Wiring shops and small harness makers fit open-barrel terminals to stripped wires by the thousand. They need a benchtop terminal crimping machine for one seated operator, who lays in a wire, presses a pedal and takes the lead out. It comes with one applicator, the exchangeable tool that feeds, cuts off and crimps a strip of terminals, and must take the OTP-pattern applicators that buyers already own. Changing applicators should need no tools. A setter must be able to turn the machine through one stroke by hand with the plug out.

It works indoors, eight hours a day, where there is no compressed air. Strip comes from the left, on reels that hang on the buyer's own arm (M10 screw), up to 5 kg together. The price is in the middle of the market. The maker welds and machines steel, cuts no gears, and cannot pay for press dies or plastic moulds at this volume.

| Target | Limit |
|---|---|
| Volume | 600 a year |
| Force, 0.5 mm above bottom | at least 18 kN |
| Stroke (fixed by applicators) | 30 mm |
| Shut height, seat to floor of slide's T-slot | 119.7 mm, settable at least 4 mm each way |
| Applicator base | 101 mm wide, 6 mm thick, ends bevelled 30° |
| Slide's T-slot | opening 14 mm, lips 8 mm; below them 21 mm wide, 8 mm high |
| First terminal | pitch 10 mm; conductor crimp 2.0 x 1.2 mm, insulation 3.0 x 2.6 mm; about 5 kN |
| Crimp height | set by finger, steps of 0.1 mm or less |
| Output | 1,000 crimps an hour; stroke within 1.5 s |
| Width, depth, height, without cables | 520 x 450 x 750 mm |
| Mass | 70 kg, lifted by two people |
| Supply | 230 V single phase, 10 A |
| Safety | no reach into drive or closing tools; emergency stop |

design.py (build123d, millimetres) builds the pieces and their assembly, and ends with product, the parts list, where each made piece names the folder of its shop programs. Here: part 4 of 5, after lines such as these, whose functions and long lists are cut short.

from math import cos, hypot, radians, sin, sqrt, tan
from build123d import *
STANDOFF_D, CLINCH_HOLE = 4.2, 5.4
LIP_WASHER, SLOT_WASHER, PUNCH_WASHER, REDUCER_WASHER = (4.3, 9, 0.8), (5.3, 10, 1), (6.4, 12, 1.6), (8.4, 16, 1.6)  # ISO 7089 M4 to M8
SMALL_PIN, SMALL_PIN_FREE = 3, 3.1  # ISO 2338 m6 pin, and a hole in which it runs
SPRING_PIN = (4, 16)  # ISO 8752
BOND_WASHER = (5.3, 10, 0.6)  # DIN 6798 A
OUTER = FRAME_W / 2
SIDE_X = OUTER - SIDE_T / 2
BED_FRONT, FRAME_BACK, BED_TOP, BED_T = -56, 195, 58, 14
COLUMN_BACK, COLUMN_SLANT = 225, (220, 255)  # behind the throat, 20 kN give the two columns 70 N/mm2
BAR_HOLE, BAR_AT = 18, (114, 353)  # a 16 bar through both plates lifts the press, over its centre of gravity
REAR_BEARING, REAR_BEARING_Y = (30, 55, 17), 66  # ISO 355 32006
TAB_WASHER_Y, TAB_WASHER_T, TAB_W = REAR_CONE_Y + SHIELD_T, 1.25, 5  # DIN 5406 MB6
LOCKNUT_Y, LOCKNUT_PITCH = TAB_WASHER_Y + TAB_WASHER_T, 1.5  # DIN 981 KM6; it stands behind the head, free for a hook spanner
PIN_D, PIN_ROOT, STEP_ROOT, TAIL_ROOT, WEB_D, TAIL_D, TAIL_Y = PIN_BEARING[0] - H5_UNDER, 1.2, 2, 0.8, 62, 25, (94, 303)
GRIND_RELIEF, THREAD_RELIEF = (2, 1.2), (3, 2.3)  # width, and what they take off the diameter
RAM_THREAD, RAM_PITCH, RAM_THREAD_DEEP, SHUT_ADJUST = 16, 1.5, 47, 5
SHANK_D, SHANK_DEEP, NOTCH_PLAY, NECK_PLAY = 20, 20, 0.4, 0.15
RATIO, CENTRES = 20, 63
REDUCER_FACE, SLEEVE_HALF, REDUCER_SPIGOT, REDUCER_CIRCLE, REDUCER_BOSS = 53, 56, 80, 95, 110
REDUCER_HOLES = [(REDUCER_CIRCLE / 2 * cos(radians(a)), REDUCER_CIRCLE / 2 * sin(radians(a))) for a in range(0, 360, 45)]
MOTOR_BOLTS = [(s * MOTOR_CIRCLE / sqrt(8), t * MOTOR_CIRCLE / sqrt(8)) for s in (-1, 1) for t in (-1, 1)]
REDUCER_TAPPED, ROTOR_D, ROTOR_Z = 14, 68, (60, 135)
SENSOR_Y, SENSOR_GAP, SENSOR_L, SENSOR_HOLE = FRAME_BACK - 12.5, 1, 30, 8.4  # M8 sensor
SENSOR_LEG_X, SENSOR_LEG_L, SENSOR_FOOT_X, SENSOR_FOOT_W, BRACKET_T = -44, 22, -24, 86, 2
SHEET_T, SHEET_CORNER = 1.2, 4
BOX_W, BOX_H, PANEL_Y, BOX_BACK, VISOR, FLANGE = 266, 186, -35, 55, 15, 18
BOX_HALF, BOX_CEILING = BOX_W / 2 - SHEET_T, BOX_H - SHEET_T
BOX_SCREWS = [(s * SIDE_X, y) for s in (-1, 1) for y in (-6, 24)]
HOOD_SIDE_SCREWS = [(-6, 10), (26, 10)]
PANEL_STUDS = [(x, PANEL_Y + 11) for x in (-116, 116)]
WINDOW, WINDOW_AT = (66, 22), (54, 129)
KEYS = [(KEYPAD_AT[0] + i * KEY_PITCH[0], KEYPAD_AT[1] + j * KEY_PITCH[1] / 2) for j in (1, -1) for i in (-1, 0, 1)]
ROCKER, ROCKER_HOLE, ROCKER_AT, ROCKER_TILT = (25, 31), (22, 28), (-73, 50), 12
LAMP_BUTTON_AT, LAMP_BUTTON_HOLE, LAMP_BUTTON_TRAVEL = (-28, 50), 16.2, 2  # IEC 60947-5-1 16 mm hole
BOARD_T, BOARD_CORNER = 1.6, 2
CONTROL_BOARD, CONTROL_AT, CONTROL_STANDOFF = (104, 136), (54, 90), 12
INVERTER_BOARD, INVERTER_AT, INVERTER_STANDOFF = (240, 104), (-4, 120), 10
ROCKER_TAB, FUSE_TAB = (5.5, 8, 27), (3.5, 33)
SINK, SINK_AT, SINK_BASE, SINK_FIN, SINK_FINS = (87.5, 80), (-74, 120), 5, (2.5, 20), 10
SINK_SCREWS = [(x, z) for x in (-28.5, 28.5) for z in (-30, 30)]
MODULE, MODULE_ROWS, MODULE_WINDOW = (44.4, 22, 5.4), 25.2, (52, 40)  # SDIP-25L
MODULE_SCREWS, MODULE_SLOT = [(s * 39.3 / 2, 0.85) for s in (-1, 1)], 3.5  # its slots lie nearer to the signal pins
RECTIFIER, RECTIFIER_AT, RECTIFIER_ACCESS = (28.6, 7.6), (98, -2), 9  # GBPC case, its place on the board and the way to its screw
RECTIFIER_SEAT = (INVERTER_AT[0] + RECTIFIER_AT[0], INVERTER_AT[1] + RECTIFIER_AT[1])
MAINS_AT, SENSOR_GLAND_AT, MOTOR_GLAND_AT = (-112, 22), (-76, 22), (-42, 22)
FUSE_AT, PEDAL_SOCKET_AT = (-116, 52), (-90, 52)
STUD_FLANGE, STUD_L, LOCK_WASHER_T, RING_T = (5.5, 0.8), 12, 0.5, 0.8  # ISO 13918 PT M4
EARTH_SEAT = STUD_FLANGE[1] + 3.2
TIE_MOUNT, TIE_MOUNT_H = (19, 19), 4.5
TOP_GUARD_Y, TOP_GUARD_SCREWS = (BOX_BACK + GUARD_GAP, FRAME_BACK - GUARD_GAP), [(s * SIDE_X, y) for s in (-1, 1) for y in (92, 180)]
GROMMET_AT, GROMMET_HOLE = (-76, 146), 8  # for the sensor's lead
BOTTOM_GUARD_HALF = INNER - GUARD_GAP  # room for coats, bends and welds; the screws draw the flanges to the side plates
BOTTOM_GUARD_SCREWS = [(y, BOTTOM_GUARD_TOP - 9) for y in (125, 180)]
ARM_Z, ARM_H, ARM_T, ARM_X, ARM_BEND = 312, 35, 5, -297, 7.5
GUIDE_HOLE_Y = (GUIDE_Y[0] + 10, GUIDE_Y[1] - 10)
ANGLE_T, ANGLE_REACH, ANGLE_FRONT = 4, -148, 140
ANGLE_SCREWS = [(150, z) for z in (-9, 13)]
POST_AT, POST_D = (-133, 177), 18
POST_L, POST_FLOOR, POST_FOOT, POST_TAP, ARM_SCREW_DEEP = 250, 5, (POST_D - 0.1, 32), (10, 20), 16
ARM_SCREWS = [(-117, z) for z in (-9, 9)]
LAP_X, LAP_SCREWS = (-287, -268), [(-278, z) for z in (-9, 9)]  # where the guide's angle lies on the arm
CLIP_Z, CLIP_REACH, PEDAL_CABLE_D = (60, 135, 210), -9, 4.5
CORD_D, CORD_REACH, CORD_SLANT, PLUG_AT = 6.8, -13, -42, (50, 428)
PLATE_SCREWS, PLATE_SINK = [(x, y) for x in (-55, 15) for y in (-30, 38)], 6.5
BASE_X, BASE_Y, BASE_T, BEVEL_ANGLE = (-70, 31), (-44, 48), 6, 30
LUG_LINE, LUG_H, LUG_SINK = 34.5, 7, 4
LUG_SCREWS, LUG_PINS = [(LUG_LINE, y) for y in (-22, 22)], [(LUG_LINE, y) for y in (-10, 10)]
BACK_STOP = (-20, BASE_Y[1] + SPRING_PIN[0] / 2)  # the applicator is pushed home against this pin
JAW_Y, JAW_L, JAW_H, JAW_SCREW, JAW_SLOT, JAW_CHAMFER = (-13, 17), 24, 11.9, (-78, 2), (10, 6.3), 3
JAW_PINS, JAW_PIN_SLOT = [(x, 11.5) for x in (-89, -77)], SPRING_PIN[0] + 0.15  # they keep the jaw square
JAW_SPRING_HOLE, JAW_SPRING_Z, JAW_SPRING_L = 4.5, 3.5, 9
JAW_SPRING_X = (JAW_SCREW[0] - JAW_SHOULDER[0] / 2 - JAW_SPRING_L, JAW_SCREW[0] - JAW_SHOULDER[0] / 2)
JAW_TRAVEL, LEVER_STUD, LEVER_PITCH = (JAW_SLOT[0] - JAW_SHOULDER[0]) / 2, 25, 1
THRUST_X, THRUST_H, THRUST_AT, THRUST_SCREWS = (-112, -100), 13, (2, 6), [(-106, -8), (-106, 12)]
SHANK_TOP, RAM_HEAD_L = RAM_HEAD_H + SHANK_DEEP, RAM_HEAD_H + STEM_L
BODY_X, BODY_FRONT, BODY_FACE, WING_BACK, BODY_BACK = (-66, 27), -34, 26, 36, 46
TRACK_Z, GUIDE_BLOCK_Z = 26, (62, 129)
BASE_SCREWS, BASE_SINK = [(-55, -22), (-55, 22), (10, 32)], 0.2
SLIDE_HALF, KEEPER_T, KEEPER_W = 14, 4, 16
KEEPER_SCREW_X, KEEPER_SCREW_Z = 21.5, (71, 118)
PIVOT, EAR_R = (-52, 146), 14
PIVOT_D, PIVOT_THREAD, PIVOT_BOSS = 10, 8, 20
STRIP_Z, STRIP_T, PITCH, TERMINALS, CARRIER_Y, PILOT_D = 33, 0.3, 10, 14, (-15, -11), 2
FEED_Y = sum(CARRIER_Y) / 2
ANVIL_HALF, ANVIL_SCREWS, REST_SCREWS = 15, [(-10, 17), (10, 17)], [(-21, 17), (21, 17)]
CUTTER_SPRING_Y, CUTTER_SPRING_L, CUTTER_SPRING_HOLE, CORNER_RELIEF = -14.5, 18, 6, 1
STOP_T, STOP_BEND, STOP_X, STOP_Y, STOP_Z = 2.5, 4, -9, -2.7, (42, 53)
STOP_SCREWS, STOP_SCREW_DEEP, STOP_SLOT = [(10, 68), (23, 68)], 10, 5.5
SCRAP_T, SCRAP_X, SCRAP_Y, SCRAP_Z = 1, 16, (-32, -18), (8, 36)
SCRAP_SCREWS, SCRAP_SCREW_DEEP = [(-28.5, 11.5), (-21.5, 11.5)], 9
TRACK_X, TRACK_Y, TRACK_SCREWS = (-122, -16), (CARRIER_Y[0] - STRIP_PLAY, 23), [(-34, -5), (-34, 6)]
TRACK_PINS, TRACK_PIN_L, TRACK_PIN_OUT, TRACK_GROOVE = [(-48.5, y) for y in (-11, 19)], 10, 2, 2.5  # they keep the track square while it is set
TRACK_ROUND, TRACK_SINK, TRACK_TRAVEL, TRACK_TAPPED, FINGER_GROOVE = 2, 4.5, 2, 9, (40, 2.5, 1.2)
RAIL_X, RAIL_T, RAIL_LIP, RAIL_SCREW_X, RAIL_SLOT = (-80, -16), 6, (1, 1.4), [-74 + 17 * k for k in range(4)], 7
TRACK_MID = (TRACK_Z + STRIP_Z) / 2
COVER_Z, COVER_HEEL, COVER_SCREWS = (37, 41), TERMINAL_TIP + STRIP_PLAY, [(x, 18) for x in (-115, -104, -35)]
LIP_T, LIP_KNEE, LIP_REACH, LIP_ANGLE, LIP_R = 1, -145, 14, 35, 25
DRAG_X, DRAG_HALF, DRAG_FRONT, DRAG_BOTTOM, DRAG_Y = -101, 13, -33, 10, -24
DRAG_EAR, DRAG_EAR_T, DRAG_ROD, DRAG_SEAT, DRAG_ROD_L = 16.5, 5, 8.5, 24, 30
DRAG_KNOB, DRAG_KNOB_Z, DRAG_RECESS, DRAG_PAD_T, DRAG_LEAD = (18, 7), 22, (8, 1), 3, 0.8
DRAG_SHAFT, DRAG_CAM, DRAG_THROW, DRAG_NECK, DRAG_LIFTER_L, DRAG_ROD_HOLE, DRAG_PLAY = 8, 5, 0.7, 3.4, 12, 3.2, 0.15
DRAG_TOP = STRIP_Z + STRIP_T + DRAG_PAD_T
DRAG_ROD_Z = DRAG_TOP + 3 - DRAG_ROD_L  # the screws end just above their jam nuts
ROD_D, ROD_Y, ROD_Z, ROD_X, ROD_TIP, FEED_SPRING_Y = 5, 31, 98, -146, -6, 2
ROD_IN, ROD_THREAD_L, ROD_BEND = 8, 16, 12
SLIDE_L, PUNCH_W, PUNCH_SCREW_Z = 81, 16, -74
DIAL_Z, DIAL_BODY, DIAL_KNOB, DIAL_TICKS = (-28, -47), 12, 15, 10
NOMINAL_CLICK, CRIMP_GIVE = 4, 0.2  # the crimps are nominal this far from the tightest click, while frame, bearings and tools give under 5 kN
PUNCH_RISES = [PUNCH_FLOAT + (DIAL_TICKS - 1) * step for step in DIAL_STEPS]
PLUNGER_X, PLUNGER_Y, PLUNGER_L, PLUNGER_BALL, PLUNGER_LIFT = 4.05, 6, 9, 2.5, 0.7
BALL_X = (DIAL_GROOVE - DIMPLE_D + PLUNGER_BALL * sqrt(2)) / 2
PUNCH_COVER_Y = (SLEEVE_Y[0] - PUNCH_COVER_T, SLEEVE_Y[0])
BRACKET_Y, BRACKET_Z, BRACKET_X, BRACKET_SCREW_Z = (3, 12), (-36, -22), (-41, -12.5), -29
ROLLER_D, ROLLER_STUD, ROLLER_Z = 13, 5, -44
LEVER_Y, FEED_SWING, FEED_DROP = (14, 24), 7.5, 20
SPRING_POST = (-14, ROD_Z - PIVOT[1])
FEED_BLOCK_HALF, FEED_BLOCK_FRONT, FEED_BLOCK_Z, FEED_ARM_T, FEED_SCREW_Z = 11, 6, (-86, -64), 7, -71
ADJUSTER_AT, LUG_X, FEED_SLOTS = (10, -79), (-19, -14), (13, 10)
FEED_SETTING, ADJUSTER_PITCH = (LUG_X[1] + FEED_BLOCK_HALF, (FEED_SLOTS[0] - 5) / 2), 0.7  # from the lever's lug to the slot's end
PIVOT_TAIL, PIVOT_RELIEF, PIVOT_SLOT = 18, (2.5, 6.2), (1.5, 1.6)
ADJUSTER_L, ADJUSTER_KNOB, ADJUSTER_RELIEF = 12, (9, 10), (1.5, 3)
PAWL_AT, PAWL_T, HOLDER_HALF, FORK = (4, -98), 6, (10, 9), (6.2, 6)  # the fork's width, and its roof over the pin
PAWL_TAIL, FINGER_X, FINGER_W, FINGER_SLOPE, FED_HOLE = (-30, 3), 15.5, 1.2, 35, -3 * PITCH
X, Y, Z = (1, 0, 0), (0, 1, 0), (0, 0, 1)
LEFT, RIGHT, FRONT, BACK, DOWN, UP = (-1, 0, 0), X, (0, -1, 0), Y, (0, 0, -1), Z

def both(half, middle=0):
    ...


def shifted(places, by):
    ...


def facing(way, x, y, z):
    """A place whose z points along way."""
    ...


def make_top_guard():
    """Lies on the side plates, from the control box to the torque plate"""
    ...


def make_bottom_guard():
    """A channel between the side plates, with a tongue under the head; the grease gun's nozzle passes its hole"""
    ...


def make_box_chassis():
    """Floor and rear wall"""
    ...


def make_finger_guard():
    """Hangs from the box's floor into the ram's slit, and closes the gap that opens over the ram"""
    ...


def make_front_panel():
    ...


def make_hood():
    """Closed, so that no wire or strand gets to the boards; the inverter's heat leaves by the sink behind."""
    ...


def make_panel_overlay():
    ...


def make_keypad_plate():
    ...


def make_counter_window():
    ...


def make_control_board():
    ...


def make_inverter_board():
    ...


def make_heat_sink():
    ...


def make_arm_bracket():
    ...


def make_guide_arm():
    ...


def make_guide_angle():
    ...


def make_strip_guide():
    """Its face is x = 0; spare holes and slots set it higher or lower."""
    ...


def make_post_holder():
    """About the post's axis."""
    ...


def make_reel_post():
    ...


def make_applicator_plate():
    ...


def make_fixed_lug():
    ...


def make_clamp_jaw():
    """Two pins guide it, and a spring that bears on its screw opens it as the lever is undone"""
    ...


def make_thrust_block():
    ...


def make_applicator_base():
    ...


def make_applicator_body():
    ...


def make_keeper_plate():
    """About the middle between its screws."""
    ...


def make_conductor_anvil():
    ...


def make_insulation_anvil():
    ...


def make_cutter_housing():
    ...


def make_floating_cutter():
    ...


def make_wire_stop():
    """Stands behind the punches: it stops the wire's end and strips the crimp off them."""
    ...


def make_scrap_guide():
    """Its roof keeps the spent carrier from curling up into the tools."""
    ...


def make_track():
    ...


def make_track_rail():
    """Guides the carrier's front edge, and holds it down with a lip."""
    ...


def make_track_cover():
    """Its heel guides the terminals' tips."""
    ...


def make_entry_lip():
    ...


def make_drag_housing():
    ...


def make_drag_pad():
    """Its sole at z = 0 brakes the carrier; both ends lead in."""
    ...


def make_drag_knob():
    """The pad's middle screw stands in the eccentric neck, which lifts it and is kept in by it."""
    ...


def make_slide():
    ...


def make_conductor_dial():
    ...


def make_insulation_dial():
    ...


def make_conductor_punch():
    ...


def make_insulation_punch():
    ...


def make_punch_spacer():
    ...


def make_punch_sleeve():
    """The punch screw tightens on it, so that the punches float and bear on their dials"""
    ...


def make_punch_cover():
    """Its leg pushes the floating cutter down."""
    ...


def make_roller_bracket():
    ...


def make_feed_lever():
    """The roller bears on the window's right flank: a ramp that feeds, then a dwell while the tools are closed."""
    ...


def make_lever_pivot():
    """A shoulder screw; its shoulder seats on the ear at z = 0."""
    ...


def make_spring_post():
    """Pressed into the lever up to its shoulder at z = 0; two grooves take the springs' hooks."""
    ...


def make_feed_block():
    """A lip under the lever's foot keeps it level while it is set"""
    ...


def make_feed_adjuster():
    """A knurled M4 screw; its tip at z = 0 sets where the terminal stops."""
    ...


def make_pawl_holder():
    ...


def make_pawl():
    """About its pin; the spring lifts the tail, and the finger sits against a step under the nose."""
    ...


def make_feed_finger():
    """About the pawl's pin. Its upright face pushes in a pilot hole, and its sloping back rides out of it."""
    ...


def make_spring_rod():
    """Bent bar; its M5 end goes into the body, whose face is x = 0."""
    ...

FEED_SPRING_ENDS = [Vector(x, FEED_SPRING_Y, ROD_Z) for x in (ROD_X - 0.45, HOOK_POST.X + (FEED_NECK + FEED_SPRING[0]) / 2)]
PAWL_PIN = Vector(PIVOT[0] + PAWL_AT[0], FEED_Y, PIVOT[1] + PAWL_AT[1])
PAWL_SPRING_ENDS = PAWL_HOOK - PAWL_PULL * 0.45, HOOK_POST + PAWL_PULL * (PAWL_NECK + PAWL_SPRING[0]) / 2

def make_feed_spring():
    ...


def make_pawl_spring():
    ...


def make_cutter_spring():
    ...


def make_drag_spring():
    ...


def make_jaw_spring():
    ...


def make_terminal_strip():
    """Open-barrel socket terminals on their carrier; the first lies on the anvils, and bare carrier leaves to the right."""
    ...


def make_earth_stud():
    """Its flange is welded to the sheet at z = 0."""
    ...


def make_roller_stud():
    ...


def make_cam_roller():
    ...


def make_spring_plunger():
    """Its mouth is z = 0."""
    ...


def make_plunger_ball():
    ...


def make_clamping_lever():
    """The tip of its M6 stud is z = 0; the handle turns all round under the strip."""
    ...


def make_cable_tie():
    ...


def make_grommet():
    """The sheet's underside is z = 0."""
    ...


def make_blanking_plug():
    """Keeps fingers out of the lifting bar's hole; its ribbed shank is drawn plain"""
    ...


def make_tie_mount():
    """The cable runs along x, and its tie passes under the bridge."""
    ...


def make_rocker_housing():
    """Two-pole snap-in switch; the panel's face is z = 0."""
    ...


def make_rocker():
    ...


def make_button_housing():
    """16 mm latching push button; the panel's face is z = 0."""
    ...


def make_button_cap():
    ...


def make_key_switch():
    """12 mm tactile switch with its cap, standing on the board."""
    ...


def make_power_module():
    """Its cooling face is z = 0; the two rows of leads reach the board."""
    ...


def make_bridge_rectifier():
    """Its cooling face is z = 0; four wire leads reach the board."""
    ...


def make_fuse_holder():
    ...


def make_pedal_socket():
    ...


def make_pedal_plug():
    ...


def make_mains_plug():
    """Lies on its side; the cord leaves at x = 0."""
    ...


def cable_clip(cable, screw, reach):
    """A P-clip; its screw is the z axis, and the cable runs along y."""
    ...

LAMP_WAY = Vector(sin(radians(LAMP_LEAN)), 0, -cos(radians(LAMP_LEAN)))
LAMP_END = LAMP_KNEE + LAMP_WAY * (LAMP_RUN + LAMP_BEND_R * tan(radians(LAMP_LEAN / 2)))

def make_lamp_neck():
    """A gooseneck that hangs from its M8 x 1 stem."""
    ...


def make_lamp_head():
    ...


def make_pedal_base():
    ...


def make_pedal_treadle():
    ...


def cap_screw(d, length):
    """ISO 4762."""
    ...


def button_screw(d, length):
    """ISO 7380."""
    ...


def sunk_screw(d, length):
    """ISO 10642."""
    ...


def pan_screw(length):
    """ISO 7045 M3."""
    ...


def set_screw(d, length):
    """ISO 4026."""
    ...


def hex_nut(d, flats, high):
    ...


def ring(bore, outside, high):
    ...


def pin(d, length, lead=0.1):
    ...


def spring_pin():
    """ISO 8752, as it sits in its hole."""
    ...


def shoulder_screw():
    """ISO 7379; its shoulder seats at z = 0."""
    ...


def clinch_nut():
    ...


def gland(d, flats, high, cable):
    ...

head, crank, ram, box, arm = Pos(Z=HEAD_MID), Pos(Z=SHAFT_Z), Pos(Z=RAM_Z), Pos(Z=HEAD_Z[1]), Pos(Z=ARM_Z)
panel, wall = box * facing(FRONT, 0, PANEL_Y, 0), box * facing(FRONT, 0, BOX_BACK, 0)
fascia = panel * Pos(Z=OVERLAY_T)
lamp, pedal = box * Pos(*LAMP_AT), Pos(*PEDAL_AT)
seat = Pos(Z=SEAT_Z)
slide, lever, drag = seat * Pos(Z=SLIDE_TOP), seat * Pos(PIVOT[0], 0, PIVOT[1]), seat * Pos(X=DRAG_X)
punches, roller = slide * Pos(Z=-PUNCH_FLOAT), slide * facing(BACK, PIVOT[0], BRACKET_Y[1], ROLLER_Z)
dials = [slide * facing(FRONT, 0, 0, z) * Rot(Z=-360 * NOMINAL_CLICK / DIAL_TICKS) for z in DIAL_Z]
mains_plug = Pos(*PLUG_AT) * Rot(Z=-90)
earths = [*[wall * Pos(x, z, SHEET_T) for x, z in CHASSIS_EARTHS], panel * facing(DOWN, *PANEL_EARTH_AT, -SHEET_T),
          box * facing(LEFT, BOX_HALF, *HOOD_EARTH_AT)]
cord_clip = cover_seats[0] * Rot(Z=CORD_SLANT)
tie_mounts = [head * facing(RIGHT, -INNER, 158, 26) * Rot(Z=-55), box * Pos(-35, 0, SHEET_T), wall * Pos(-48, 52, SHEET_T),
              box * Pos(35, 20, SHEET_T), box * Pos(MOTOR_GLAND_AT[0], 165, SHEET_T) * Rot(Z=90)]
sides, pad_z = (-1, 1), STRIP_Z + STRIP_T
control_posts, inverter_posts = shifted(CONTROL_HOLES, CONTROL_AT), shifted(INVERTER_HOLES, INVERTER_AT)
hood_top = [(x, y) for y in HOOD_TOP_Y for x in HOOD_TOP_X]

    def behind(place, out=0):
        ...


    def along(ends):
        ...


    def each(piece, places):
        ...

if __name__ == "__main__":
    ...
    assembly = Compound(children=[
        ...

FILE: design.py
        *each(hex_nut(8, 13, 4), [crank * facing(LEFT, SENSOR_LEG_X + x, SENSOR_Y, 0) for x in (4, -BRACKET_T)]),  # Sensor nut
        box * make_top_guard(),  # Top guard-1
        box * Pos(*GROMMET_AT) * make_grommet(),  # Grommet-1
        Pos() * make_bottom_guard(),  # Bottom guard-1
        *each(button_screw(4, 8), [box * Pos(x, y, SHEET_T) for x, y in TOP_GUARD_SCREWS]),  # Guard screw
        *each(button_screw(4, 8), [facing((-s, 0, 0), s * (BOTTOM_GUARD_HALF - SHEET_T), y, z) for s in sides for y, z in BOTTOM_GUARD_SCREWS]),  # Guard screw
        *each(make_blanking_plug(), [facing((s, 0, 0), s * OUTER, *BAR_AT) for s in sides]),  # Blanking plug

        box * make_box_chassis(),  # Box chassis-1
        box * make_finger_guard(),  # Finger guard-1
        *each(ring(*BOND_WASHER), [box * Pos(x, y, SHEET_T) for x, y in BOX_SCREWS]),  # Chassis washer
        *each(button_screw(5, 10), [box * Pos(x, y, SHEET_T + BOND_WASHER[2]) for x, y in BOX_SCREWS]),  # Chassis screw
        box * make_front_panel(),  # Front panel-1
        *each(pin(4, 8, 0), [box * Pos(x, y) for x, y in PANEL_STUDS]),  # Panel stud
        *each(hex_nut(4, 7, 3.2), [box * Pos(x, y, 2 * SHEET_T) for x, y in PANEL_STUDS]),  # Panel nut
        box * make_hood(),  # Hood-1
        *each(clinch_nut(), [box * facing(DOWN, x, y, BOX_CEILING - SHEET_T) for x, y in hood_top]),  # Clinch nut
        *each(clinch_nut(), [box * facing((-s, 0, 0), s * (BOX_HALF - SHEET_T), y, z) for s in sides for y, z in HOOD_SIDE_SCREWS]),  # Clinch nut
        *each(button_screw(4, 6), [box * Pos(x, y, BOX_H) for x, y in hood_top]),  # Hood screw
        *each(button_screw(4, 6), [box * facing((s, 0, 0), s * BOX_W / 2, y, z) for s in sides for y, z in HOOD_SIDE_SCREWS]),  # Hood screw
        panel * make_panel_overlay(),  # Panel overlay-1
        fascia * make_keypad_plate(),  # Keypad plate-1
        panel * Pos(*WINDOW_AT) * Rot(X=180) * make_counter_window(),  # Counter window-1
        fascia * Pos(*ROCKER_AT) * make_rocker_housing(),  # Mains switch-1
        fascia * Pos(*ROCKER_AT) * make_rocker(),  # Mains rocker-1
        fascia * Pos(*LAMP_BUTTON_AT) * make_button_housing(),  # Lamp switch-1
        fascia * Pos(*LAMP_BUTTON_AT) * make_button_cap(),  # Lamp button-1
        panel * facing(DOWN, *LAMP_BUTTON_AT, -SHEET_T) * hex_nut(16, 19, 3),  # Lamp switch nut-1
        *each(ring(3, STANDOFF_D, CONTROL_STANDOFF), [panel * facing(DOWN, x, z, 0) for x, z in control_posts]),  # Control standoff
        panel * Pos(*CONTROL_AT, -CONTROL_STANDOFF - BOARD_T) * make_control_board(),  # Control board-1
        *each(make_key_switch(), [panel * Pos(x, z, -CONTROL_STANDOFF) for x, z in KEYS]),  # Key switch
        *each(pan_screw(6), [panel * facing(DOWN, x, z, -CONTROL_STANDOFF - BOARD_T) for x, z in control_posts]),  # Control board screw
        *each(ring(3, STANDOFF_D, INVERTER_STANDOFF), [wall * Pos(x, z) for x, z in inverter_posts]),  # Inverter standoff
        wall * Pos(*INVERTER_AT, INVERTER_STANDOFF) * make_inverter_board(),  # Inverter board-1
        *each(pan_screw(6), [wall * Pos(x, z, INVERTER_STANDOFF + BOARD_T) for x, z in inverter_posts]),  # Inverter board screw
        box * Pos(SINK_AT[0], BOX_BACK, SINK_AT[1]) * make_heat_sink(),  # Heat sink-1
        *each(pan_screw(6), [wall * Pos(x, z, SHEET_T) for x, z in shifted(SINK_SCREWS, SINK_AT)]),  # Heat sink screw
        wall * Pos(*SINK_AT) * make_power_module(),  # Power module-1
        *each(pan_screw(10), [wall * Pos(x, z, MODULE[2]) for x, z in shifted(MODULE_SCREWS, SINK_AT)]),  # Power module screw
        wall * Pos(*RECTIFIER_SEAT, SHEET_T) * make_bridge_rectifier(),  # Bridge rectifier-1
        wall * Pos(*RECTIFIER_SEAT, SHEET_T + RECTIFIER[1]) * button_screw(4, 12),  # Rectifier screw-1
        *each(gland(16, 19, 25, CORD_D + 0.1), [behind(MAINS_AT), behind(MOTOR_GLAND_AT)]),  # Power gland
        *each(hex_nut(16, 20, 4), [wall * Pos(x, z, SHEET_T) for x, z in (MAINS_AT, MOTOR_GLAND_AT)]),  # Power gland nut
        behind(SENSOR_GLAND_AT) * gland(12, 15, 22, 3.5),  # Sensor gland-1
        wall * Pos(*SENSOR_GLAND_AT, SHEET_T) * hex_nut(12, 15, 4),  # Sensor gland nut-1
        behind(FUSE_AT) * make_fuse_holder(),  # Fuse holder-1
        behind(PEDAL_SOCKET_AT) * make_pedal_socket(),  # Pedal socket-1
        *each(hex_nut(12, 15, 3), [wall * Pos(x, z, SHEET_T) for x, z in (FUSE_AT, PEDAL_SOCKET_AT)]),  # Bush nut
        *each(make_earth_stud(), earths),  # Earth stud
        *each(ring(4.3, 8, LOCK_WASHER_T), [stud * Pos(Z=EARTH_SEAT + RING_T) for stud in earths]),  # Earth washer
        *each(hex_nut(4, 7, 3.2), [stud * Pos(Z=z) for z in (STUD_FLANGE[1], EARTH_SEAT + RING_T + LOCK_WASHER_T) for stud in earths]),  # Earth nut
        lamp * make_lamp_neck(),  # Lamp neck-1
        lamp * Location(Plane(LAMP_END, z_dir=LAMP_WAY)) * make_lamp_head(),  # Lamp head-1
        lamp * Pos(Z=SHEET_T) * Rot(Z=30) * hex_nut(8, 13, 4),  # Lamp nut-1
        pedal * make_pedal_base(),  # Pedal base-1
        pedal * make_pedal_treadle(),  # Pedal treadle-1
        behind(PEDAL_SOCKET_AT) * make_pedal_plug(),  # Pedal plug-1
        *each(cable_clip(PEDAL_CABLE_D, 4, CLIP_REACH), [facing(BACK, -SIDE_X, COLUMN_BACK, z) for z in CLIP_Z]),  # Cable clip
        *each(button_screw(4, 8), [facing(BACK, -SIDE_X, COLUMN_BACK + 2, z) for z in CLIP_Z]),  # Clip screw
        cord_clip * cable_clip(CORD_D, 8, CORD_REACH),  # Cord clip-1
        behind(RECTIFIER_SEAT) * clinch_nut(),  # Clinch nut-9
        *each(make_tie_mount(), tie_mounts),  # Tie mount
        mains_plug * make_mains_plug(),  # Mains plug-1

        arm * make_arm_bracket(),  # Arm bracket-1
        *each(cap_screw(6, 12), [arm * facing(LEFT, -OUTER - ANGLE_T, y, z) for y, z in ANGLE_SCREWS]),  # Arm bracket screw
        arm * make_guide_arm(),  # Guide arm-1
        arm * make_guide_angle(),  # Guide angle-1
        *each(cap_screw(5, 10), [arm * facing(BACK, x, FRAME_BACK + ARM_T, z) for x, z in LAP_SCREWS]),  # Guide angle screw
        arm * Pos(*POST_AT) * make_post_holder(),  # Post holder-1
        *each(cap_screw(6, 20), [arm * facing(BACK, x, FRAME_BACK + ARM_T, z) for x, z in ARM_SCREWS]),  # Arm screw
        arm * Pos(*POST_AT, POST_FLOOR - ARM_H / 2) * make_reel_post(),  # Reel post-1
        arm * facing(LEFT, ANGLE_REACH, POST_AT[1], 0) * set_screw(6, 6),  # Post set screw-1
        arm * Pos(X=ARM_X) * make_strip_guide(),  # Strip guide-1
        *each(button_screw(5, 6), [arm * facing(LEFT, ARM_X - SHEET_T, y, 0) for y in GUIDE_HOLE_Y]),  # Guide screw

        seat * make_applicator_plate(),  # Applicator plate-1
        *each(cap_screw(6, 16), [seat * Pos(x, y, -PLATE_SINK) for x, y in PLATE_SCREWS]),  # Plate screw
        seat * make_fixed_lug(),  # Fixed lug-1
        *each(cap_screw(4, 12), [seat * Pos(x, y, LUG_H - LUG_SINK) for x, y in LUG_SCREWS]),  # Lug screw
        *each(spring_pin(), [seat * Pos(x, y, LUG_H - SPRING_PIN[1]) for x, y in (*LUG_PINS, BACK_STOP, *JAW_PINS)]),  # Plate pin
        seat * make_clamp_jaw(),  # Clamp jaw-1
        seat * Pos(*JAW_SCREW) * shoulder_screw(),  # Jaw screw-1
        seat * facing(RIGHT, JAW_SPRING_X[0], JAW_SCREW[1], JAW_SPRING_Z) * make_jaw_spring(),  # Jaw spring-1
        seat * make_thrust_block(),  # Thrust block-1
        *each(cap_screw(5, 20), [seat * Pos(x, y, THRUST_H) for x, y in THRUST_SCREWS]),  # Thrust block screw
        seat * facing(LEFT, BASE_X[0] - JAW_L, *THRUST_AT) * Rot(Z=175) * make_clamping_lever(),  # Clamping lever-1

        seat * make_applicator_base(),  # Applicator base-1
        seat * make_applicator_body(),  # Applicator body-1
        *each(sunk_screw(6, 16), [seat * facing(DOWN, x, y, BASE_SINK) for x, y in BASE_SCREWS]),  # Base screw
        *each(make_keeper_plate(), [seat * Pos(0, -SLIDE_HALF, sum(KEEPER_SCREW_Z) / 2) * Rot(Y=a) for a in (180, 0)]),  # Keeper plate
        *each(cap_screw(4, 12), [seat * facing(FRONT, s * KEEPER_SCREW_X, -SLIDE_HALF - KEEPER_T, z) for s in sides for z in KEEPER_SCREW_Z]),  # Keeper screw
        seat * make_conductor_anvil(),  # Conductor anvil-1
        seat * make_insulation_anvil(),  # Insulation anvil-1
        seat * make_cutter_housing(),  # Cutter housing-1
        *each(button_screw(4, 40), [seat * facing(FRONT, x, BODY_FRONT, z) for x, z in ANVIL_SCREWS]),  # Anvil screw
        seat * make_floating_cutter(),  # Floating cutter-1
        seat * Pos(0, CUTTER_SPRING_Y, BASE_T) * make_cutter_spring(),  # Cutter spring-1
        seat * make_wire_stop(),  # Wire stop-1
        *each(cap_screw(4, 10), [seat * facing(RIGHT, BODY_X[1] + STOP_T, y, z) for y, z in STOP_SCREWS]),  # Wire stop screw
        seat * make_scrap_guide(),  # Scrap guide-1
        *each(cap_screw(3, 6), [seat * facing(RIGHT, BODY_X[1] + SCRAP_T, y, z) for y, z in SCRAP_SCREWS]),  # Scrap guide screw
        seat * make_track(),  # Track-1
        *each(pin(SMALL_PIN, TRACK_PIN_L), [seat * Pos(x, y, TRACK_Z + TRACK_PIN_OUT - TRACK_PIN_L) for x, y in TRACK_PINS]),  # Track pin
        *each(cap_screw(4, 10), [seat * Pos(x, y, STRIP_Z - TRACK_SINK) for x, y in TRACK_SCREWS]),  # Track screw
        seat * make_track_rail(),  # Track rail-1
        *each(cap_screw(3, 12), [seat * facing(FRONT, x, TRACK_Y[0] - RAIL_T, TRACK_MID) for x in RAIL_SCREW_X]),  # Rail screw
        seat * make_track_cover(),  # Track cover-1
        seat * Pos(Z=COVER_Z[1]) * make_entry_lip(),  # Entry lip-1
        *each(ring(*LIP_WASHER), [seat * Pos(x, y, COVER_Z[1] + LIP_T) for x, y in COVER_SCREWS[:2]]),  # Lip washer
        *each(cap_screw(4, 14), [seat * Pos(x, y, COVER_Z[1] + t) for (x, y), t in zip(COVER_SCREWS, 2 * [LIP_T + LIP_WASHER[2]] + [0])]),  # Cover screw
        drag * make_drag_housing(),  # Drag housing-1
        *each(cap_screw(3, 10), [drag * facing(FRONT, x, TRACK_Y[0] - DRAG_EAR_T, TRACK_MID) for x in both(DRAG_EAR)]),  # Drag housing screw
        drag * Pos(Z=pad_z) * make_drag_pad(),  # Drag pad-1
        drag * Pos(0, DRAG_Y, DRAG_TOP) * button_screw(3, DRAG_LIFTER_L),  # Drag lifting screw-1
        *each(hex_nut(3, 5.5, 2.4), [drag * Pos(x, DRAG_Y, DRAG_TOP) for x in both(DRAG_ROD)]),  # Drag nut
        *each(cap_screw(3, DRAG_ROD_L), [drag * facing(DOWN, x, DRAG_Y, DRAG_ROD_Z) for x in both(DRAG_ROD)]),  # Drag screw
        *each(make_drag_spring(), [drag * Pos(x, DRAG_Y, DRAG_ROD_Z) for x in both(DRAG_ROD)]),  # Drag spring
        drag * facing(FRONT, 0, DRAG_FRONT, DRAG_KNOB_Z) * make_drag_knob(),  # Drag knob-1
        seat * Pos(Z=STRIP_Z) * make_terminal_strip(),  # Terminal strip-1

        slide * make_slide(),  # Slide-1
        dials[0] * make_conductor_dial(),  # Conductor dial-1
        dials[1] * make_insulation_dial(),  # Insulation dial-1
        *each(make_spring_plunger(), [slide * facing(RIGHT, PLUNGER_X, PLUNGER_Y, z) for z in DIAL_Z]),  # Spring plunger
        *each(make_plunger_ball(), [slide * Pos(BALL_X, PLUNGER_Y, z) for z in DIAL_Z]),  # Plunger ball
        slide * make_punch_spacer(),  # Punch spacer-1
        punches * make_conductor_punch(),  # Conductor punch-1
        punches * make_insulation_punch(),  # Insulation punch-1
        slide * facing(BACK, 0, 0, PUNCH_SCREW_Z) * make_punch_sleeve(),  # Punch sleeve-1
        slide * make_punch_cover(),  # Punch cover-1
        slide * facing(FRONT, 0, PUNCH_COVER_Y[0], PUNCH_SCREW_Z) * ring(*PUNCH_WASHER),  # Punch washer-1
        slide * facing(FRONT, 0, PUNCH_COVER_Y[0] - PUNCH_WASHER[2], PUNCH_SCREW_Z) * cap_screw(6, 25),  # Punch screw-1
        slide * make_roller_bracket(),  # Roller bracket-1
        slide * facing(LEFT, BRACKET_X[0], sum(BRACKET_Y) / 2, BRACKET_SCREW_Z) * cap_screw(4, 35),  # Roller bracket screw-1
        roller * make_roller_stud(),  # Roller stud-1
        roller * make_cam_roller(),  # Cam roller-1
        slide * facing(FRONT, PIVOT[0], BRACKET_Y[0], ROLLER_Z) * hex_nut(5, 8, 2.5),  # Roller nut-1

        lever * make_feed_lever(),  # Feed lever-1
        lever * facing(FRONT, 0, LEVER_Y[1], 0) * make_lever_pivot(),  # Lever pivot-1
        lever * facing(BACK, 0, WING_BACK, 0) * hex_nut(8, 13, 4),  # Pivot nut-1
        lever * facing(FRONT, SPRING_POST[0], LEVER_Y[0], SPRING_POST[1]) * make_spring_post(),  # Spring post-1
        lever * make_feed_block(),  # Feed block-1
        lever * facing(FRONT, 0, FEED_BLOCK_FRONT, FEED_SCREW_Z) * ring(*SLOT_WASHER),  # Slot washer-1
        lever * facing(FRONT, 0, FEED_BLOCK_FRONT - SLOT_WASHER[2], FEED_SCREW_Z) * cap_screw(5, 16),  # Feed block screw-1
        lever * facing(LEFT, -FEED_BLOCK_HALF, *ADJUSTER_AT) * make_feed_adjuster(),  # Feed adjuster-1
        lever * make_pawl_holder(),  # Pawl holder-1
        lever * Pos(0, FEED_Y, FEED_BLOCK_Z[0] + FEED_ARM_T) * button_screw(5, 12),  # Pawl holder screw-1
        seat * Pos(PAWL_PIN) * facing(BACK, 0, -HOLDER_HALF[1], 0) * pin(SMALL_PIN, 2 * HOLDER_HALF[1]),  # Pawl pin-1
        seat * Pos(PAWL_PIN) * make_pawl(),  # Pawl-1
        seat * Pos(PAWL_PIN) * make_feed_finger(),  # Feed finger-1
        seat * Pos(PAWL_PIN) * Pos(FINGER_X, 0, PAWL_TAIL[1]) * cap_screw(3, 10),  # Finger screw-1
        seat * Pos(BODY_X[0], ROD_Y, ROD_Z) * make_spring_rod(),  # Spring rod-1
        seat * facing(LEFT, BODY_X[0], ROD_Y, ROD_Z) * hex_nut(5, 8, 4.7),  # Spring rod nut-1
        seat * facing(LEFT, -92, ROD_Y, ROD_Z) * Rot(Z=125) * make_cable_tie(),  # Cable tie-1
        along(FEED_SPRING_ENDS) * make_feed_spring(),  # Feed spring-1
        along(PAWL_SPRING_ENDS) * make_pawl_spring(),  # Pawl spring-1
    ])

    def at(place, x=0, y=0, z=0):
        return list((place * Pos(x, y, z)).position)

    def some(name, *numbers):
        return [f"{name}-{n}" for n in numbers]

    def first(name, count):
        return some(name, *range(1, count + 1))

    def ones(*names):
        return [f"{name}-1" for name in names]

    def put(copies, way=None, travel=60):
        step = {"put": [copies] if isinstance(copies, str) else copies}
        return step | {"from": way, "travel": travel} if way else step

    def group(name, *steps):
        return {"group": name, "steps": steps}

    def made(material, finish, *names, **more):
        return {name: {"folder": name.lower().replace(" ", "_"), "material": material, "finish": finish, **more} for name in names}

    def bought(what, *names, **more):
        return {name: {"bought": what, **more} for name in names}

    def unit(what, *parts, **more):
        return {name: {"bought": what, "material": material, "finish": finish, "grams": grams, **more} for name, material, finish, grams in parts}

    def thread(male, d, pitch, start, end):
        start, end = ((0, 0, p) if isinstance(p, (int, float)) else p for p in (start, end))
        return {"male": male, "d": d, "pitch": pitch, "from": start, "to": end}

    def joint(name, kind, on, moves, place, axis, span=None, **more):
        return {"name": name, "type": kind, "on": on, "moves": moves, "at": place, "axis": axis, **({"range": span} if span else {}), **more}

    def crimp_height(crimp, number, span):
        """A dial, its detent, and the punch that the work pushes up against it."""
        z, rise = DIAL_Z[number - 1], PUNCH_RISES[number - 1]
        return [joint(f"{crimp} height", "hinge", "slide", f"{crimp} dial", at(slide, z=z), Y, holds_by=[f"Plunger ball-{number}", f"{crimp.title()} dial-1"]),
                joint(f"{crimp} detent", "slide", "slide", f"{crimp} ball", at(slide, BALL_X, PLUNGER_Y, z), X, (0, PLUNGER_LIFT)),
                joint(f"{crimp} punch", "slide", "slide", f"{crimp} punch", at(slide, 0, sum(span) / 2, PUNCH_SCREW_Z), Z, (0, rise),
                      after={f"{crimp} height": 360 - 360 * (NOMINAL_CLICK + 1) / DIAL_TICKS}, holds_by="load")]

    def spring(copy, one, other):
        return {"copy": copy, "from": one, "to": other}

    def end(on, by, place, out):
        return {"on": on, "by": by, "at": place, "out": out}

    def fuse_tab(level):
        return end("Fuse holder-1", "spade 4.8", at(wall, FUSE_AT[0], FUSE_AT[1] + level * FUSE_TAB[0], FUSE_TAB[1]), FRONT)

    def switch_tab(side, level):
        return end("Mains switch-1", "spade 6.3", at(fascia * Pos(*ROCKER_AT), side * ROCKER_TAB[0], level * ROCKER_TAB[1], -ROCKER_TAB[2]), BACK)

    def earth_ring(number, out):
        stud = earths[number - 1]
        return end(f"Earth stud-{number}", "ring M4", at(stud, z=EARTH_SEAT), out) | {"row": list(stud.z_axis.direction)}

    def inverter_socket(ref):
        return {"board": "Inverter board-1", "ref": ref}

    def control_socket(ref):
        return {"board": "Control board-1", "ref": ref}

    def tied(number, cable=4):
        mount = tie_mounts[number - 1]
        return {"tie": f"Tie mount-{number}", "at": at(mount, z=TIE_MOUNT_H + cable / 2), "along": list(mount.x_axis.direction)}

    def coiled(middle, radii, angles, cable):
        """Places along a spiral that lies on the bench."""
        count = abs(angles[1] - angles[0]) // 30
        steps = [[a + (b - a) * k / count for a, b in (radii, angles)] for k in range(count + 1)]
        return [at(Pos(*middle) * Rot(Z=angle), radius, 0, cable / 2) for radius, angle in steps]

    def cycle(count, seconds):
        """One turn: down, crimp and up; the strip goes on while the pawl pushes it."""
        return [{"move": {"crank": 360 * (count - 1) + to, "strip": PITCH * (count - 1 + fed)}, "seconds": seconds * (to - start) / 360, "steady": True}
                for start, to, fed in ((0, 180, 0), (180, 274, 0), (274, 320, 0.84), (320, 336, 1), (336, 360, 1))]

    PHASES = [(1, "U", "brown"), (2, "V", "black"), (3, "W", "grey")]
    LINK = [("+12V", "red", 0.6), ("GND", "black", 0.6), ("RUN", "white", 0.01), ("REVERSE", "yellow", 0.01), ("SPEED", "orange", 0.01), ("FAULT", "violet", 0.01)]
    MAINS_AMPS, MOTOR_AMPS = 8.2, 3.3
    # Cord and pedal cable reach from the bench to the floor; what is spare lies coiled behind the press
    CORD_WAY = [*coiled((-6, 455), (56, 36), (0, 930), CORD_D), (-12, 400, 10), (0, 355, 15), (4, 315, 80), (-6, 315, 190)]
    PEDAL_WAY = [(-184, 110, 12), (-155, 195, 5), *coiled((-74, 292), (58, 30), (180, -1170), PEDAL_CABLE_D), (-95, 245, 25)]
    CREAM, WHITE, BLACK, BRIGHT, ZINC = "#f0efe2 paint", "#f6f6f3 paint", "blackened steel", "steel", "zinc steel"
    MOTOR = "three-phase motor IEC 80 B14, 4 poles, 230 V 750 W, hexagon socket in the fan end"
    REDUCER = f"worm reducer gearbox 063, {RATIO}:1, IEC 80 B14 input"
    PLUNGER = "ball spring plunger M4 x 9 with locking patch"
    LAMP = "gooseneck LED work lamp 12 V 3 W"

    # Supplies and what they reach:
    #   mains 230 V, 8.2 A at a steady 1 kW: 3 x 1.0 cord, gland, 10 A fuse in the live core, two-pole rocker, inverter board
    #   earth: from the cord to its own stud on the chassis, from three more studs to motor, front panel and hood, and by toothed washers to the frame
    #   inverter, three phases 230 V 3.3 A: motor in delta, by a 4 x 0.75 cable through the second gland
    #   inverter, isolated 12 V 0.6 A: control board, which makes 5 V for controller, counter and keys
    #   control board, 12 V: sensor by its 3 x 0.14 lead, pedal by socket and 2 x 0.34 cable, lamp (0.25 A) through the green button
    #   grease, at top dead centre: four nipples to the ram's ways, one through ram and crank block to the pin's needles, one to the shaft's bearings
    product = {
        "name": "Benchtop terminal crimping press",
        "yearly": 600,
        "pieces": {
            **made("structural steel S355", CREAM, "Foot plate", "Left side plate", "Right side plate", "Bed", "Bed rib"),
            **made("ductile iron GJS-600", CREAM, "Head block"),
            **made("alloy steel 42CrMo4", BRIGHT, "Crankshaft", threads=[thread(True, REAR_BEARING[0], LOCKNUT_PITCH, TAB_WASHER_Y - 1, TAIL_Y[0])]),
            **made("bronze CuSn12", "bronze", "Crank block"),
            **made("ductile iron GJS-600", "#5c2a14 paint", "Ram", threads=[thread(False, RAM_THREAD, RAM_PITCH, SHANK_DEEP, RAM_THREAD_DEEP)]),
            **made("alloy steel 42CrMo4", BLACK, "Ram head", threads=[thread(True, RAM_THREAD, RAM_PITCH, SHANK_TOP + THREAD_RELIEF[0], RAM_HEAD_L)]),
            **made("steel C45", BLACK, "Ram clamp", "Left gib", "Right gib", "Applicator plate", "Fixed lug", "Clamp jaw", "Thrust block", "Applicator base",
                   "Keeper plate", "Track", "Track rail", "Track cover", "Drag housing", "Roller bracket", "Feed block", "Pawl holder", "Pawl"),
            **made("aluminium 5052-H32", "#123f94 paint", "Warning plate"),
            **made("mild steel S235", ZINC, "Sensor flag", "Arm bracket", "Guide angle", "Post holder", "Reel post"),
            **made("structural steel S355", ZINC, "Torque plate", "Guide arm"),
            **made("steel C45", ZINC, "Wire stop"),
            **made("steel DC01", ZINC, "Sensor bracket", "Strip guide", "Scrap guide"),
            **made("steel DC01", WHITE, "Top guard", "Bottom guard", "Box chassis", "Finger guard", "Front panel", "Hood"),
            **made("steel DC01", BLACK, "Entry lip"),
            **made("PET", "white plastic", "Panel overlay"),
            **made("PET", "#181c2a plastic", "Keypad plate"),
            **made("acrylic", "#b5a8b0 plastic", "Counter window"),
            **made("FR4", "green plastic", "Control board", "Inverter board"),
            **made("aluminium 6063-T6", "aluminium", "Heat sink"),
            **made("cast steel", "#381d1b paint", "Applicator body",
                   threads=[thread(False, 8, 1.25, (PIVOT[0], LEVER_Y[1], PIVOT[1]), (PIVOT[0], WING_BACK, PIVOT[1])),
                            thread(False, ROD_D, 0.8, (BODY_X[0], ROD_Y, ROD_Z), (BODY_X[0] + 10, ROD_Y, ROD_Z))]),
            **made("tool steel D2", BRIGHT, "Conductor anvil", "Insulation anvil", "Floating cutter", "Conductor punch", "Insulation punch"),
            **made("tool steel O1", BRIGHT, "Cutter housing", "Punch spacer"),
            **made("case-hardening steel 16MnCr5", BRIGHT, "Drag pad", "Feed finger"),
            **made("tool steel O1", BLACK, "Conductor dial", "Insulation dial", "Punch cover"),
            **made("alloy steel 42CrMo4", BLACK, "Slide", "Punch sleeve"),
            **made("case-hardening steel 16MnCr5", BLACK, "Feed lever", threads=[thread(False, 4, ADJUSTER_PITCH, *[(x, *ADJUSTER_AT) for x in LUG_X])]),
            **made("alloy steel 42CrMo4", BLACK, "Lever pivot", threads=[thread(True, PIVOT_THREAD, 1.25, -PIVOT_RELIEF[0], -PIVOT_TAIL)]),
            **made("free-cutting steel 11SMnPb30", BLACK, "Feed adjuster", threads=[thread(True, 4, ADJUSTER_PITCH, ADJUSTER_L - ADJUSTER_RELIEF[0], 0)]),
            **made("free-cutting steel 11SMnPb30", BLACK, "Drag knob", "Spring post"),
            **made("alloy steel 42CrMo4", BLACK, "Spring rod", threads=[thread(True, ROD_D, 0.8, (ROD_IN - ROD_THREAD_L, 0, 0), (ROD_IN, 0, 0))]),
            **made("spring steel", BLACK, "Feed spring", "Pawl spring", "Cutter spring", "Drag spring", "Jaw spring"),

            **unit(MOTOR, ("Motor case", "aluminium", WHITE, 7000), threads=[thread(False, 6, 1, (x, y, 0), (x, y, 12)) for x, y in MOTOR_BOLTS]),
            **unit(MOTOR, ("Motor shaft", "steel", BRIGHT, 2400)),
            **unit(REDUCER, ("Reducer case", "aluminium", "#b9bcc0 paint", 3300),
                   threads=[thread(False, 8, 1.25, (x, s * REDUCER_FACE, z), (x, s * (REDUCER_FACE - REDUCER_TAPPED), z)) for s in sides for x, z in REDUCER_HOLES]),
            **unit(REDUCER, ("Reducer wheel", "steel", BRIGHT, 2300), ("Reducer worm", "steel", BRIGHT, 600)),
            **unit("protective cap for the hollow shaft of a worm box 063", ("Shaft cover", "PP", "black plastic", 35)),
            **unit("tapered roller bearing 32008, 40 x 68 x 19", ("Front bearing cup", "steel", BRIGHT, 90), ("Front bearing cone", "steel", BRIGHT, 180)),
            **unit("tapered roller bearing 32006, 30 x 55 x 17", ("Rear bearing cup", "steel", BRIGHT, 60), ("Rear bearing cone", "steel", BRIGHT, 110)),
            **unit("shaft nut DIN 981 KM6, M30 x 1.5", ("Locknut", "steel", BRIGHT, 43), threads=[thread(False, 30, 1.5, 0, 7)]),
            **unit("tab lock washer DIN 5406 MB6", ("Tab washer", "steel", BRIGHT, 8)),
            **unit("parallel key DIN 6885 A 8 x 7 x 80", ("Shaft key", "steel", BRIGHT, 34)),
            **unit("flush drive-in grease nipple DIN 3405, 6", ("Grease nipple", "steel", ZINC, 1.5)),
            **unit("spiral circlip 55 x 2 for a DIN 472 groove", ("Circlip", "spring steel", BLACK, 10), flexible=True),
            **unit("Nilos sealing ring 32008 AV", ("Bearing shield", "steel", ZINC, 7)),
            **unit("Nilos sealing ring 32006 AV", ("Rear bearing shield", "steel", ZINC, 5)),
            **unit("drawn cup needle roller bearing HN 2820 with grease hole, 28 x 35 x 20", ("Needle bearing", "steel", BRIGHT, 44)),
            **unit("inductive proximity sensor M8, 12 V, NPN, with lead", ("Proximity sensor", "brass", "chrome", 15),
                   threads=[thread(True, 8, 1, 0, SENSOR_L)]),
            **unit("cam follower bearing CF5, 13 x 9", ("Roller stud", "steel", BRIGHT, 5), threads=[thread(True, 5, 0.8, -5.5, -13)]),
            **unit("cam follower bearing CF5, 13 x 9", ("Cam roller", "steel", BRIGHT, 6)),
            **unit(PLUNGER, ("Spring plunger", "steel", BLACK, 0.6), threads=[thread(True, 4, 0.7, PLUNGER_L, 0)]),
            **unit(PLUNGER, ("Plunger ball", "bearing steel 100Cr6", BRIGHT, 0.06)),
            **unit("weld stud ISO 13918 PT M4 x 12", ("Earth stud", "mild steel S235", BRIGHT, 1.2), threads=[thread(True, 4, 0.7, STUD_FLANGE[1], STUD_L)]),
            **unit("adjustable clamping lever 22, M6 x 25", ("Clamping lever", "zinc", "black paint", 19), threads=[thread(True, 6, LEVER_PITCH, LEVER_STUD, 0)]),
            **unit("cable tie 2.5", ("Cable tie", "PA6", "white plastic", 0.2), flexible=True),
            **unit("open-barrel terminals on strip, pitch 10", ("Terminal strip", "brass C260", "tin", 5), flexible=True),  # the work, and no part of the press
            **unit("two-pole rocker switch 25 x 31, 250 V 16 A", ("Mains switch", "PA6", "#2a1416 plastic", 12), ("Mains rocker", "PC", "#d8141e plastic", 3)),
            **unit("latching push button switch 16 mm, 3 A", ("Lamp switch", "PA6", "black plastic", 7), threads=[thread(True, 16, 1, 0, -12)]),
            **unit("latching push button switch 16 mm, 3 A", ("Lamp button", "PC", "#1d7a55 plastic", 1)),
            **unit("panel nut M16 x 1", ("Lamp switch nut", "PA6", "black plastic", 0.5), threads=[thread(False, 16, 1, 0, 3)]),
            **unit("tactile switch 12 x 12 with cap", ("Key switch", "PA6", "#e9e9f2 plastic", 1.5)),
            **unit("three-phase IGBT power module STGIPS14K60, 600 V 14 A", ("Power module", "epoxy", "black plastic", 15)),
            **unit("bridge rectifier GBPC2510W, 1000 V 25 A", ("Bridge rectifier", "epoxy", "black plastic", 14)),
            **unit("panel fuse holder with fuse 5 x 20, 250 V T10 A", ("Fuse holder", "bakelite", "black plastic", 7), threads=[thread(True, 12, 1, 0, -10)]),
            **unit("round panel socket 12 mm, 2 pins", ("Pedal socket", "zinc", "chrome", 7), threads=[thread(True, 12, 1, 0, -10), thread(True, 12, 1, 2, 8)]),
            **unit("round cable plug 12 mm, 2 pins", ("Pedal plug", "zinc", "chrome", 11), threads=[thread(False, 12, 1, 2.5, 8)]),
            **unit("panel nut M12 x 1", ("Bush nut", "brass", "chrome", 2), threads=[thread(False, 12, 1, 0, 3)]),
            **unit("gland locknut M16 x 1.5", ("Power gland nut", "PA6", "black plastic", 1), threads=[thread(False, 16, 1.5, 0, 4)]),
            **unit("gland locknut M12 x 1.5", ("Sensor gland nut", "PA6", "black plastic", 0.5), threads=[thread(False, 12, 1.5, 0, 4)]),
            **unit(LAMP, ("Lamp neck", "steel", "chrome", 65), threads=[thread(True, 8, 1, 0, 8)]),
            **unit(LAMP, ("Lamp head", "aluminium", "#1e1616 paint", 60)),
            **unit("foot switch 100 x 68 with return spring, 250 V 10 A", ("Pedal base", "steel", "dark grey paint", 130), ("Pedal treadle", "steel", "#a4a7aa paint", 90)),
            **unit("moulded mains plug, 3 pins, 250 V 10 A", ("Mains plug", "PVC", "black plastic", 35)),
            **unit("self-adhesive cable tie mount 19 x 19", ("Tie mount", "PA6", "white plastic", 0.7)),
            **unit("rubber grommet, bore 4, for a hole of 8", ("Grommet", "rubber", "black rubber", 0.4), flexible=True),
            **unit("ribbed blanking plug for a hole of 18", ("Blanking plug", "HDPE", "white plastic", 1.2)),
            **unit("P-clip 4.5", ("Cable clip", "PA6", "white plastic", 0.5)),
            **unit("P-clip 6.8 for an M8 screw", ("Cord clip", "PA6", "white plastic", 0.9)),
            **unit("toothed lock washer DIN 6798 A 4.3", ("Earth washer", "spring steel", ZINC, 0.14)),
            **unit("toothed lock washer DIN 6798 A 5.3", ("Chassis washer", "spring steel", ZINC, 0.26)),
            **unit("hardened pull dowel pin ISO 8735 10 x 28", ("Head dowel", "steel", BRIGHT, 15)),
            **unit("slotted spring pin ISO 8752 4 x 16", ("Plate pin", "spring steel", BLACK, 1)),
            **unit("shoulder screw ISO 7379 6 x 12, M5", ("Jaw screw", "steel", BLACK, 6), threads=[thread(True, 5, 0.8, 0, -9.5)]),

            **bought("GLAND M16", "Power gland"),
            **bought("GLAND M12", "Sensor gland"),
            **bought("ISO7380 M10x25", "Head screw", finish=BLACK),
            **bought("ISO10642 M6x16", "Base screw", finish=BLACK),
            **bought("ISO4762 M8x20", "Reducer screw", finish=BLACK),
            **bought("ISO4762 M8x16", "Shaft cover screw", finish=BLACK),
            **bought("ISO4762 M6x45", "Gib screw", finish=BLACK),
            **bought("ISO4762 M6x25", "Ram clamp screw", "Punch screw", finish=BLACK),
            **bought("ISO4762 M6x20", "Arm screw", finish=BLACK),
            **bought("ISO4762 M6x12", "Arm bracket screw", finish=BLACK),
            **bought("ISO4762 M5x10", "Guide angle screw"),
            **bought("ISO4762 M6x16", "Plate screw", finish=BLACK),
            **bought("ISO4762 M5x20", "Thrust block screw", finish=BLACK),
            **bought("ISO4762 M5x16", "Feed block screw", finish=BLACK),
            **bought("ISO7380 M5x12", "Pawl holder screw", finish=BLACK),
            **bought("ISO7380 M4x40", "Anvil screw", finish=BLACK),
            **bought("ISO4762 M4x35", "Roller bracket screw", finish=BLACK),
            **bought("ISO4762 M4x14", "Cover screw", finish=BLACK),
            **bought("ISO4762 M4x12", "Lug screw", "Keeper screw", finish=BLACK),
            **bought("ISO4762 M4x10", "Track screw", "Wire stop screw", finish=BLACK),
            **bought("ISO4762 M3x30", "Drag screw", finish=BLACK),
            **bought("ISO4762 M3x12", "Rail screw", finish=BLACK),
            **bought("ISO4762 M3x10", "Drag housing screw", "Finger screw", finish=BLACK),
            **bought("ISO4762 M3x6", "Scrap guide screw", finish=BLACK),
            **bought("ISO7380 M5x10", "Chassis screw"),
            **bought("ISO7380 M5x6", "Guide screw"),
            **bought("ISO7380 M4x12", "Rectifier screw"),
            **bought("ISO7380 M4x8", "Clip screw", "Guard screw"),
            **bought("ISO7380 M4x6", "Hood screw"),
            **bought("ISO7380 M3x12", "Drag lifting screw", finish=BLACK),
            **bought("ISO7045 M3x6", "Control board screw", "Inverter board screw", "Heat sink screw"),
            **bought("ISO7045 M3x10", "Power module screw"),
            **bought("ISO4017 M6x16", "Motor bolt", "Torque plate screw"),
            **bought("ISO4026 M6x16", "Gib set screw"),
            **bought("ISO4035 M6", "Gib jam nut"),
            **bought("ISO4026 M6x6", "Post set screw"),
            **bought("ISO4026 M5x8", "Flag set screw"),
            **bought("ISO2338 3x18", "Pawl pin"),
            **bought("ISO2338 3x10", "Track pin"),
            **bought("ISO4035 M8x1", "Sensor nut", "Lamp nut"),
            **bought("ISO4035 M8", "Pivot nut", finish=BLACK),
            **bought("ISO4035 M5", "Roller nut", finish=BLACK),
            **bought("ISO4032 M5", "Spring rod nut", finish=BLACK),
            **bought("ISO4032 M4", "Panel nut", "Earth nut"),
            **bought("ISO4032 M3", "Drag nut"),
            **bought("ISO7089 M8", "Reducer washer"),
            **bought("ISO7089 M6", "Punch washer", finish=BLACK),
            **bought("ISO7089 M5", "Slot washer", finish=BLACK),
            **bought("ISO7089 M4", "Lip washer", finish=BLACK),
            **bought("CLINCH M4", "Clinch nut"),
            **bought("STUD M4x8", "Panel stud"),
            **bought("FOOT 30x2", "Rubber foot"),
            **bought("STANDOFF M3x12", "Control standoff"),
            **bought("STANDOFF M3x10", "Inverter standoff"),
        },
        "bodies": {
            "frame": ones("Foot plate"),
            "rotor": ones("Motor shaft", "Reducer worm"),
            "crank": ones("Crankshaft", "Bearing shield", "Rear bearing shield", "Front bearing cone", "Rear bearing cone", "Tab washer", "Locknut",
                          "Shaft key", "Reducer wheel", "Sensor flag", "Flag set screw"),
            "crank block": ones("Crank block", "Needle bearing"),
            "ram": ones("Ram", "Ram clamp", "Warning plate") + first("Ram clamp screw", 2) + some("Grease nipple", 6),
            "ram head": ones("Ram head"),
            "slide": ones("Slide", "Punch spacer", "Punch sleeve", "Punch cover", "Punch washer", "Punch screw", "Roller bracket",
                          "Roller bracket screw", "Roller stud", "Roller nut") + first("Spring plunger", 2),
            "roller": ones("Cam roller"),
            "conductor dial": ones("Conductor dial"),
            "conductor ball": some("Plunger ball", 1),
            "conductor punch": ones("Conductor punch"),
            "insulation dial": ones("Insulation dial"),
            "insulation ball": some("Plunger ball", 2),
            "insulation punch": ones("Insulation punch"),
            "feed lever": ones("Feed lever", "Spring post", "Feed block screw", "Slot washer"),
            "feed adjuster": ones("Feed adjuster"),
            "feed block": ones("Feed block", "Pawl holder", "Pawl holder screw", "Pawl pin"),
            "pawl": ones("Pawl", "Feed finger", "Finger screw"),
            "cutter": ones("Floating cutter"),
            "drag pad": ones("Drag pad", "Drag lifting screw") + first("Drag screw", 2) + first("Drag nut", 2),
            "strip": ones("Terminal strip"),
            "drag knob": ones("Drag knob"),
            "clamping lever": ones("Clamping lever"),
            "jaw": ones("Clamp jaw"),
            "treadle": ones("Pedal treadle"),
            "rocker": ones("Mains rocker"),
            "button": ones("Lamp button"),
        },
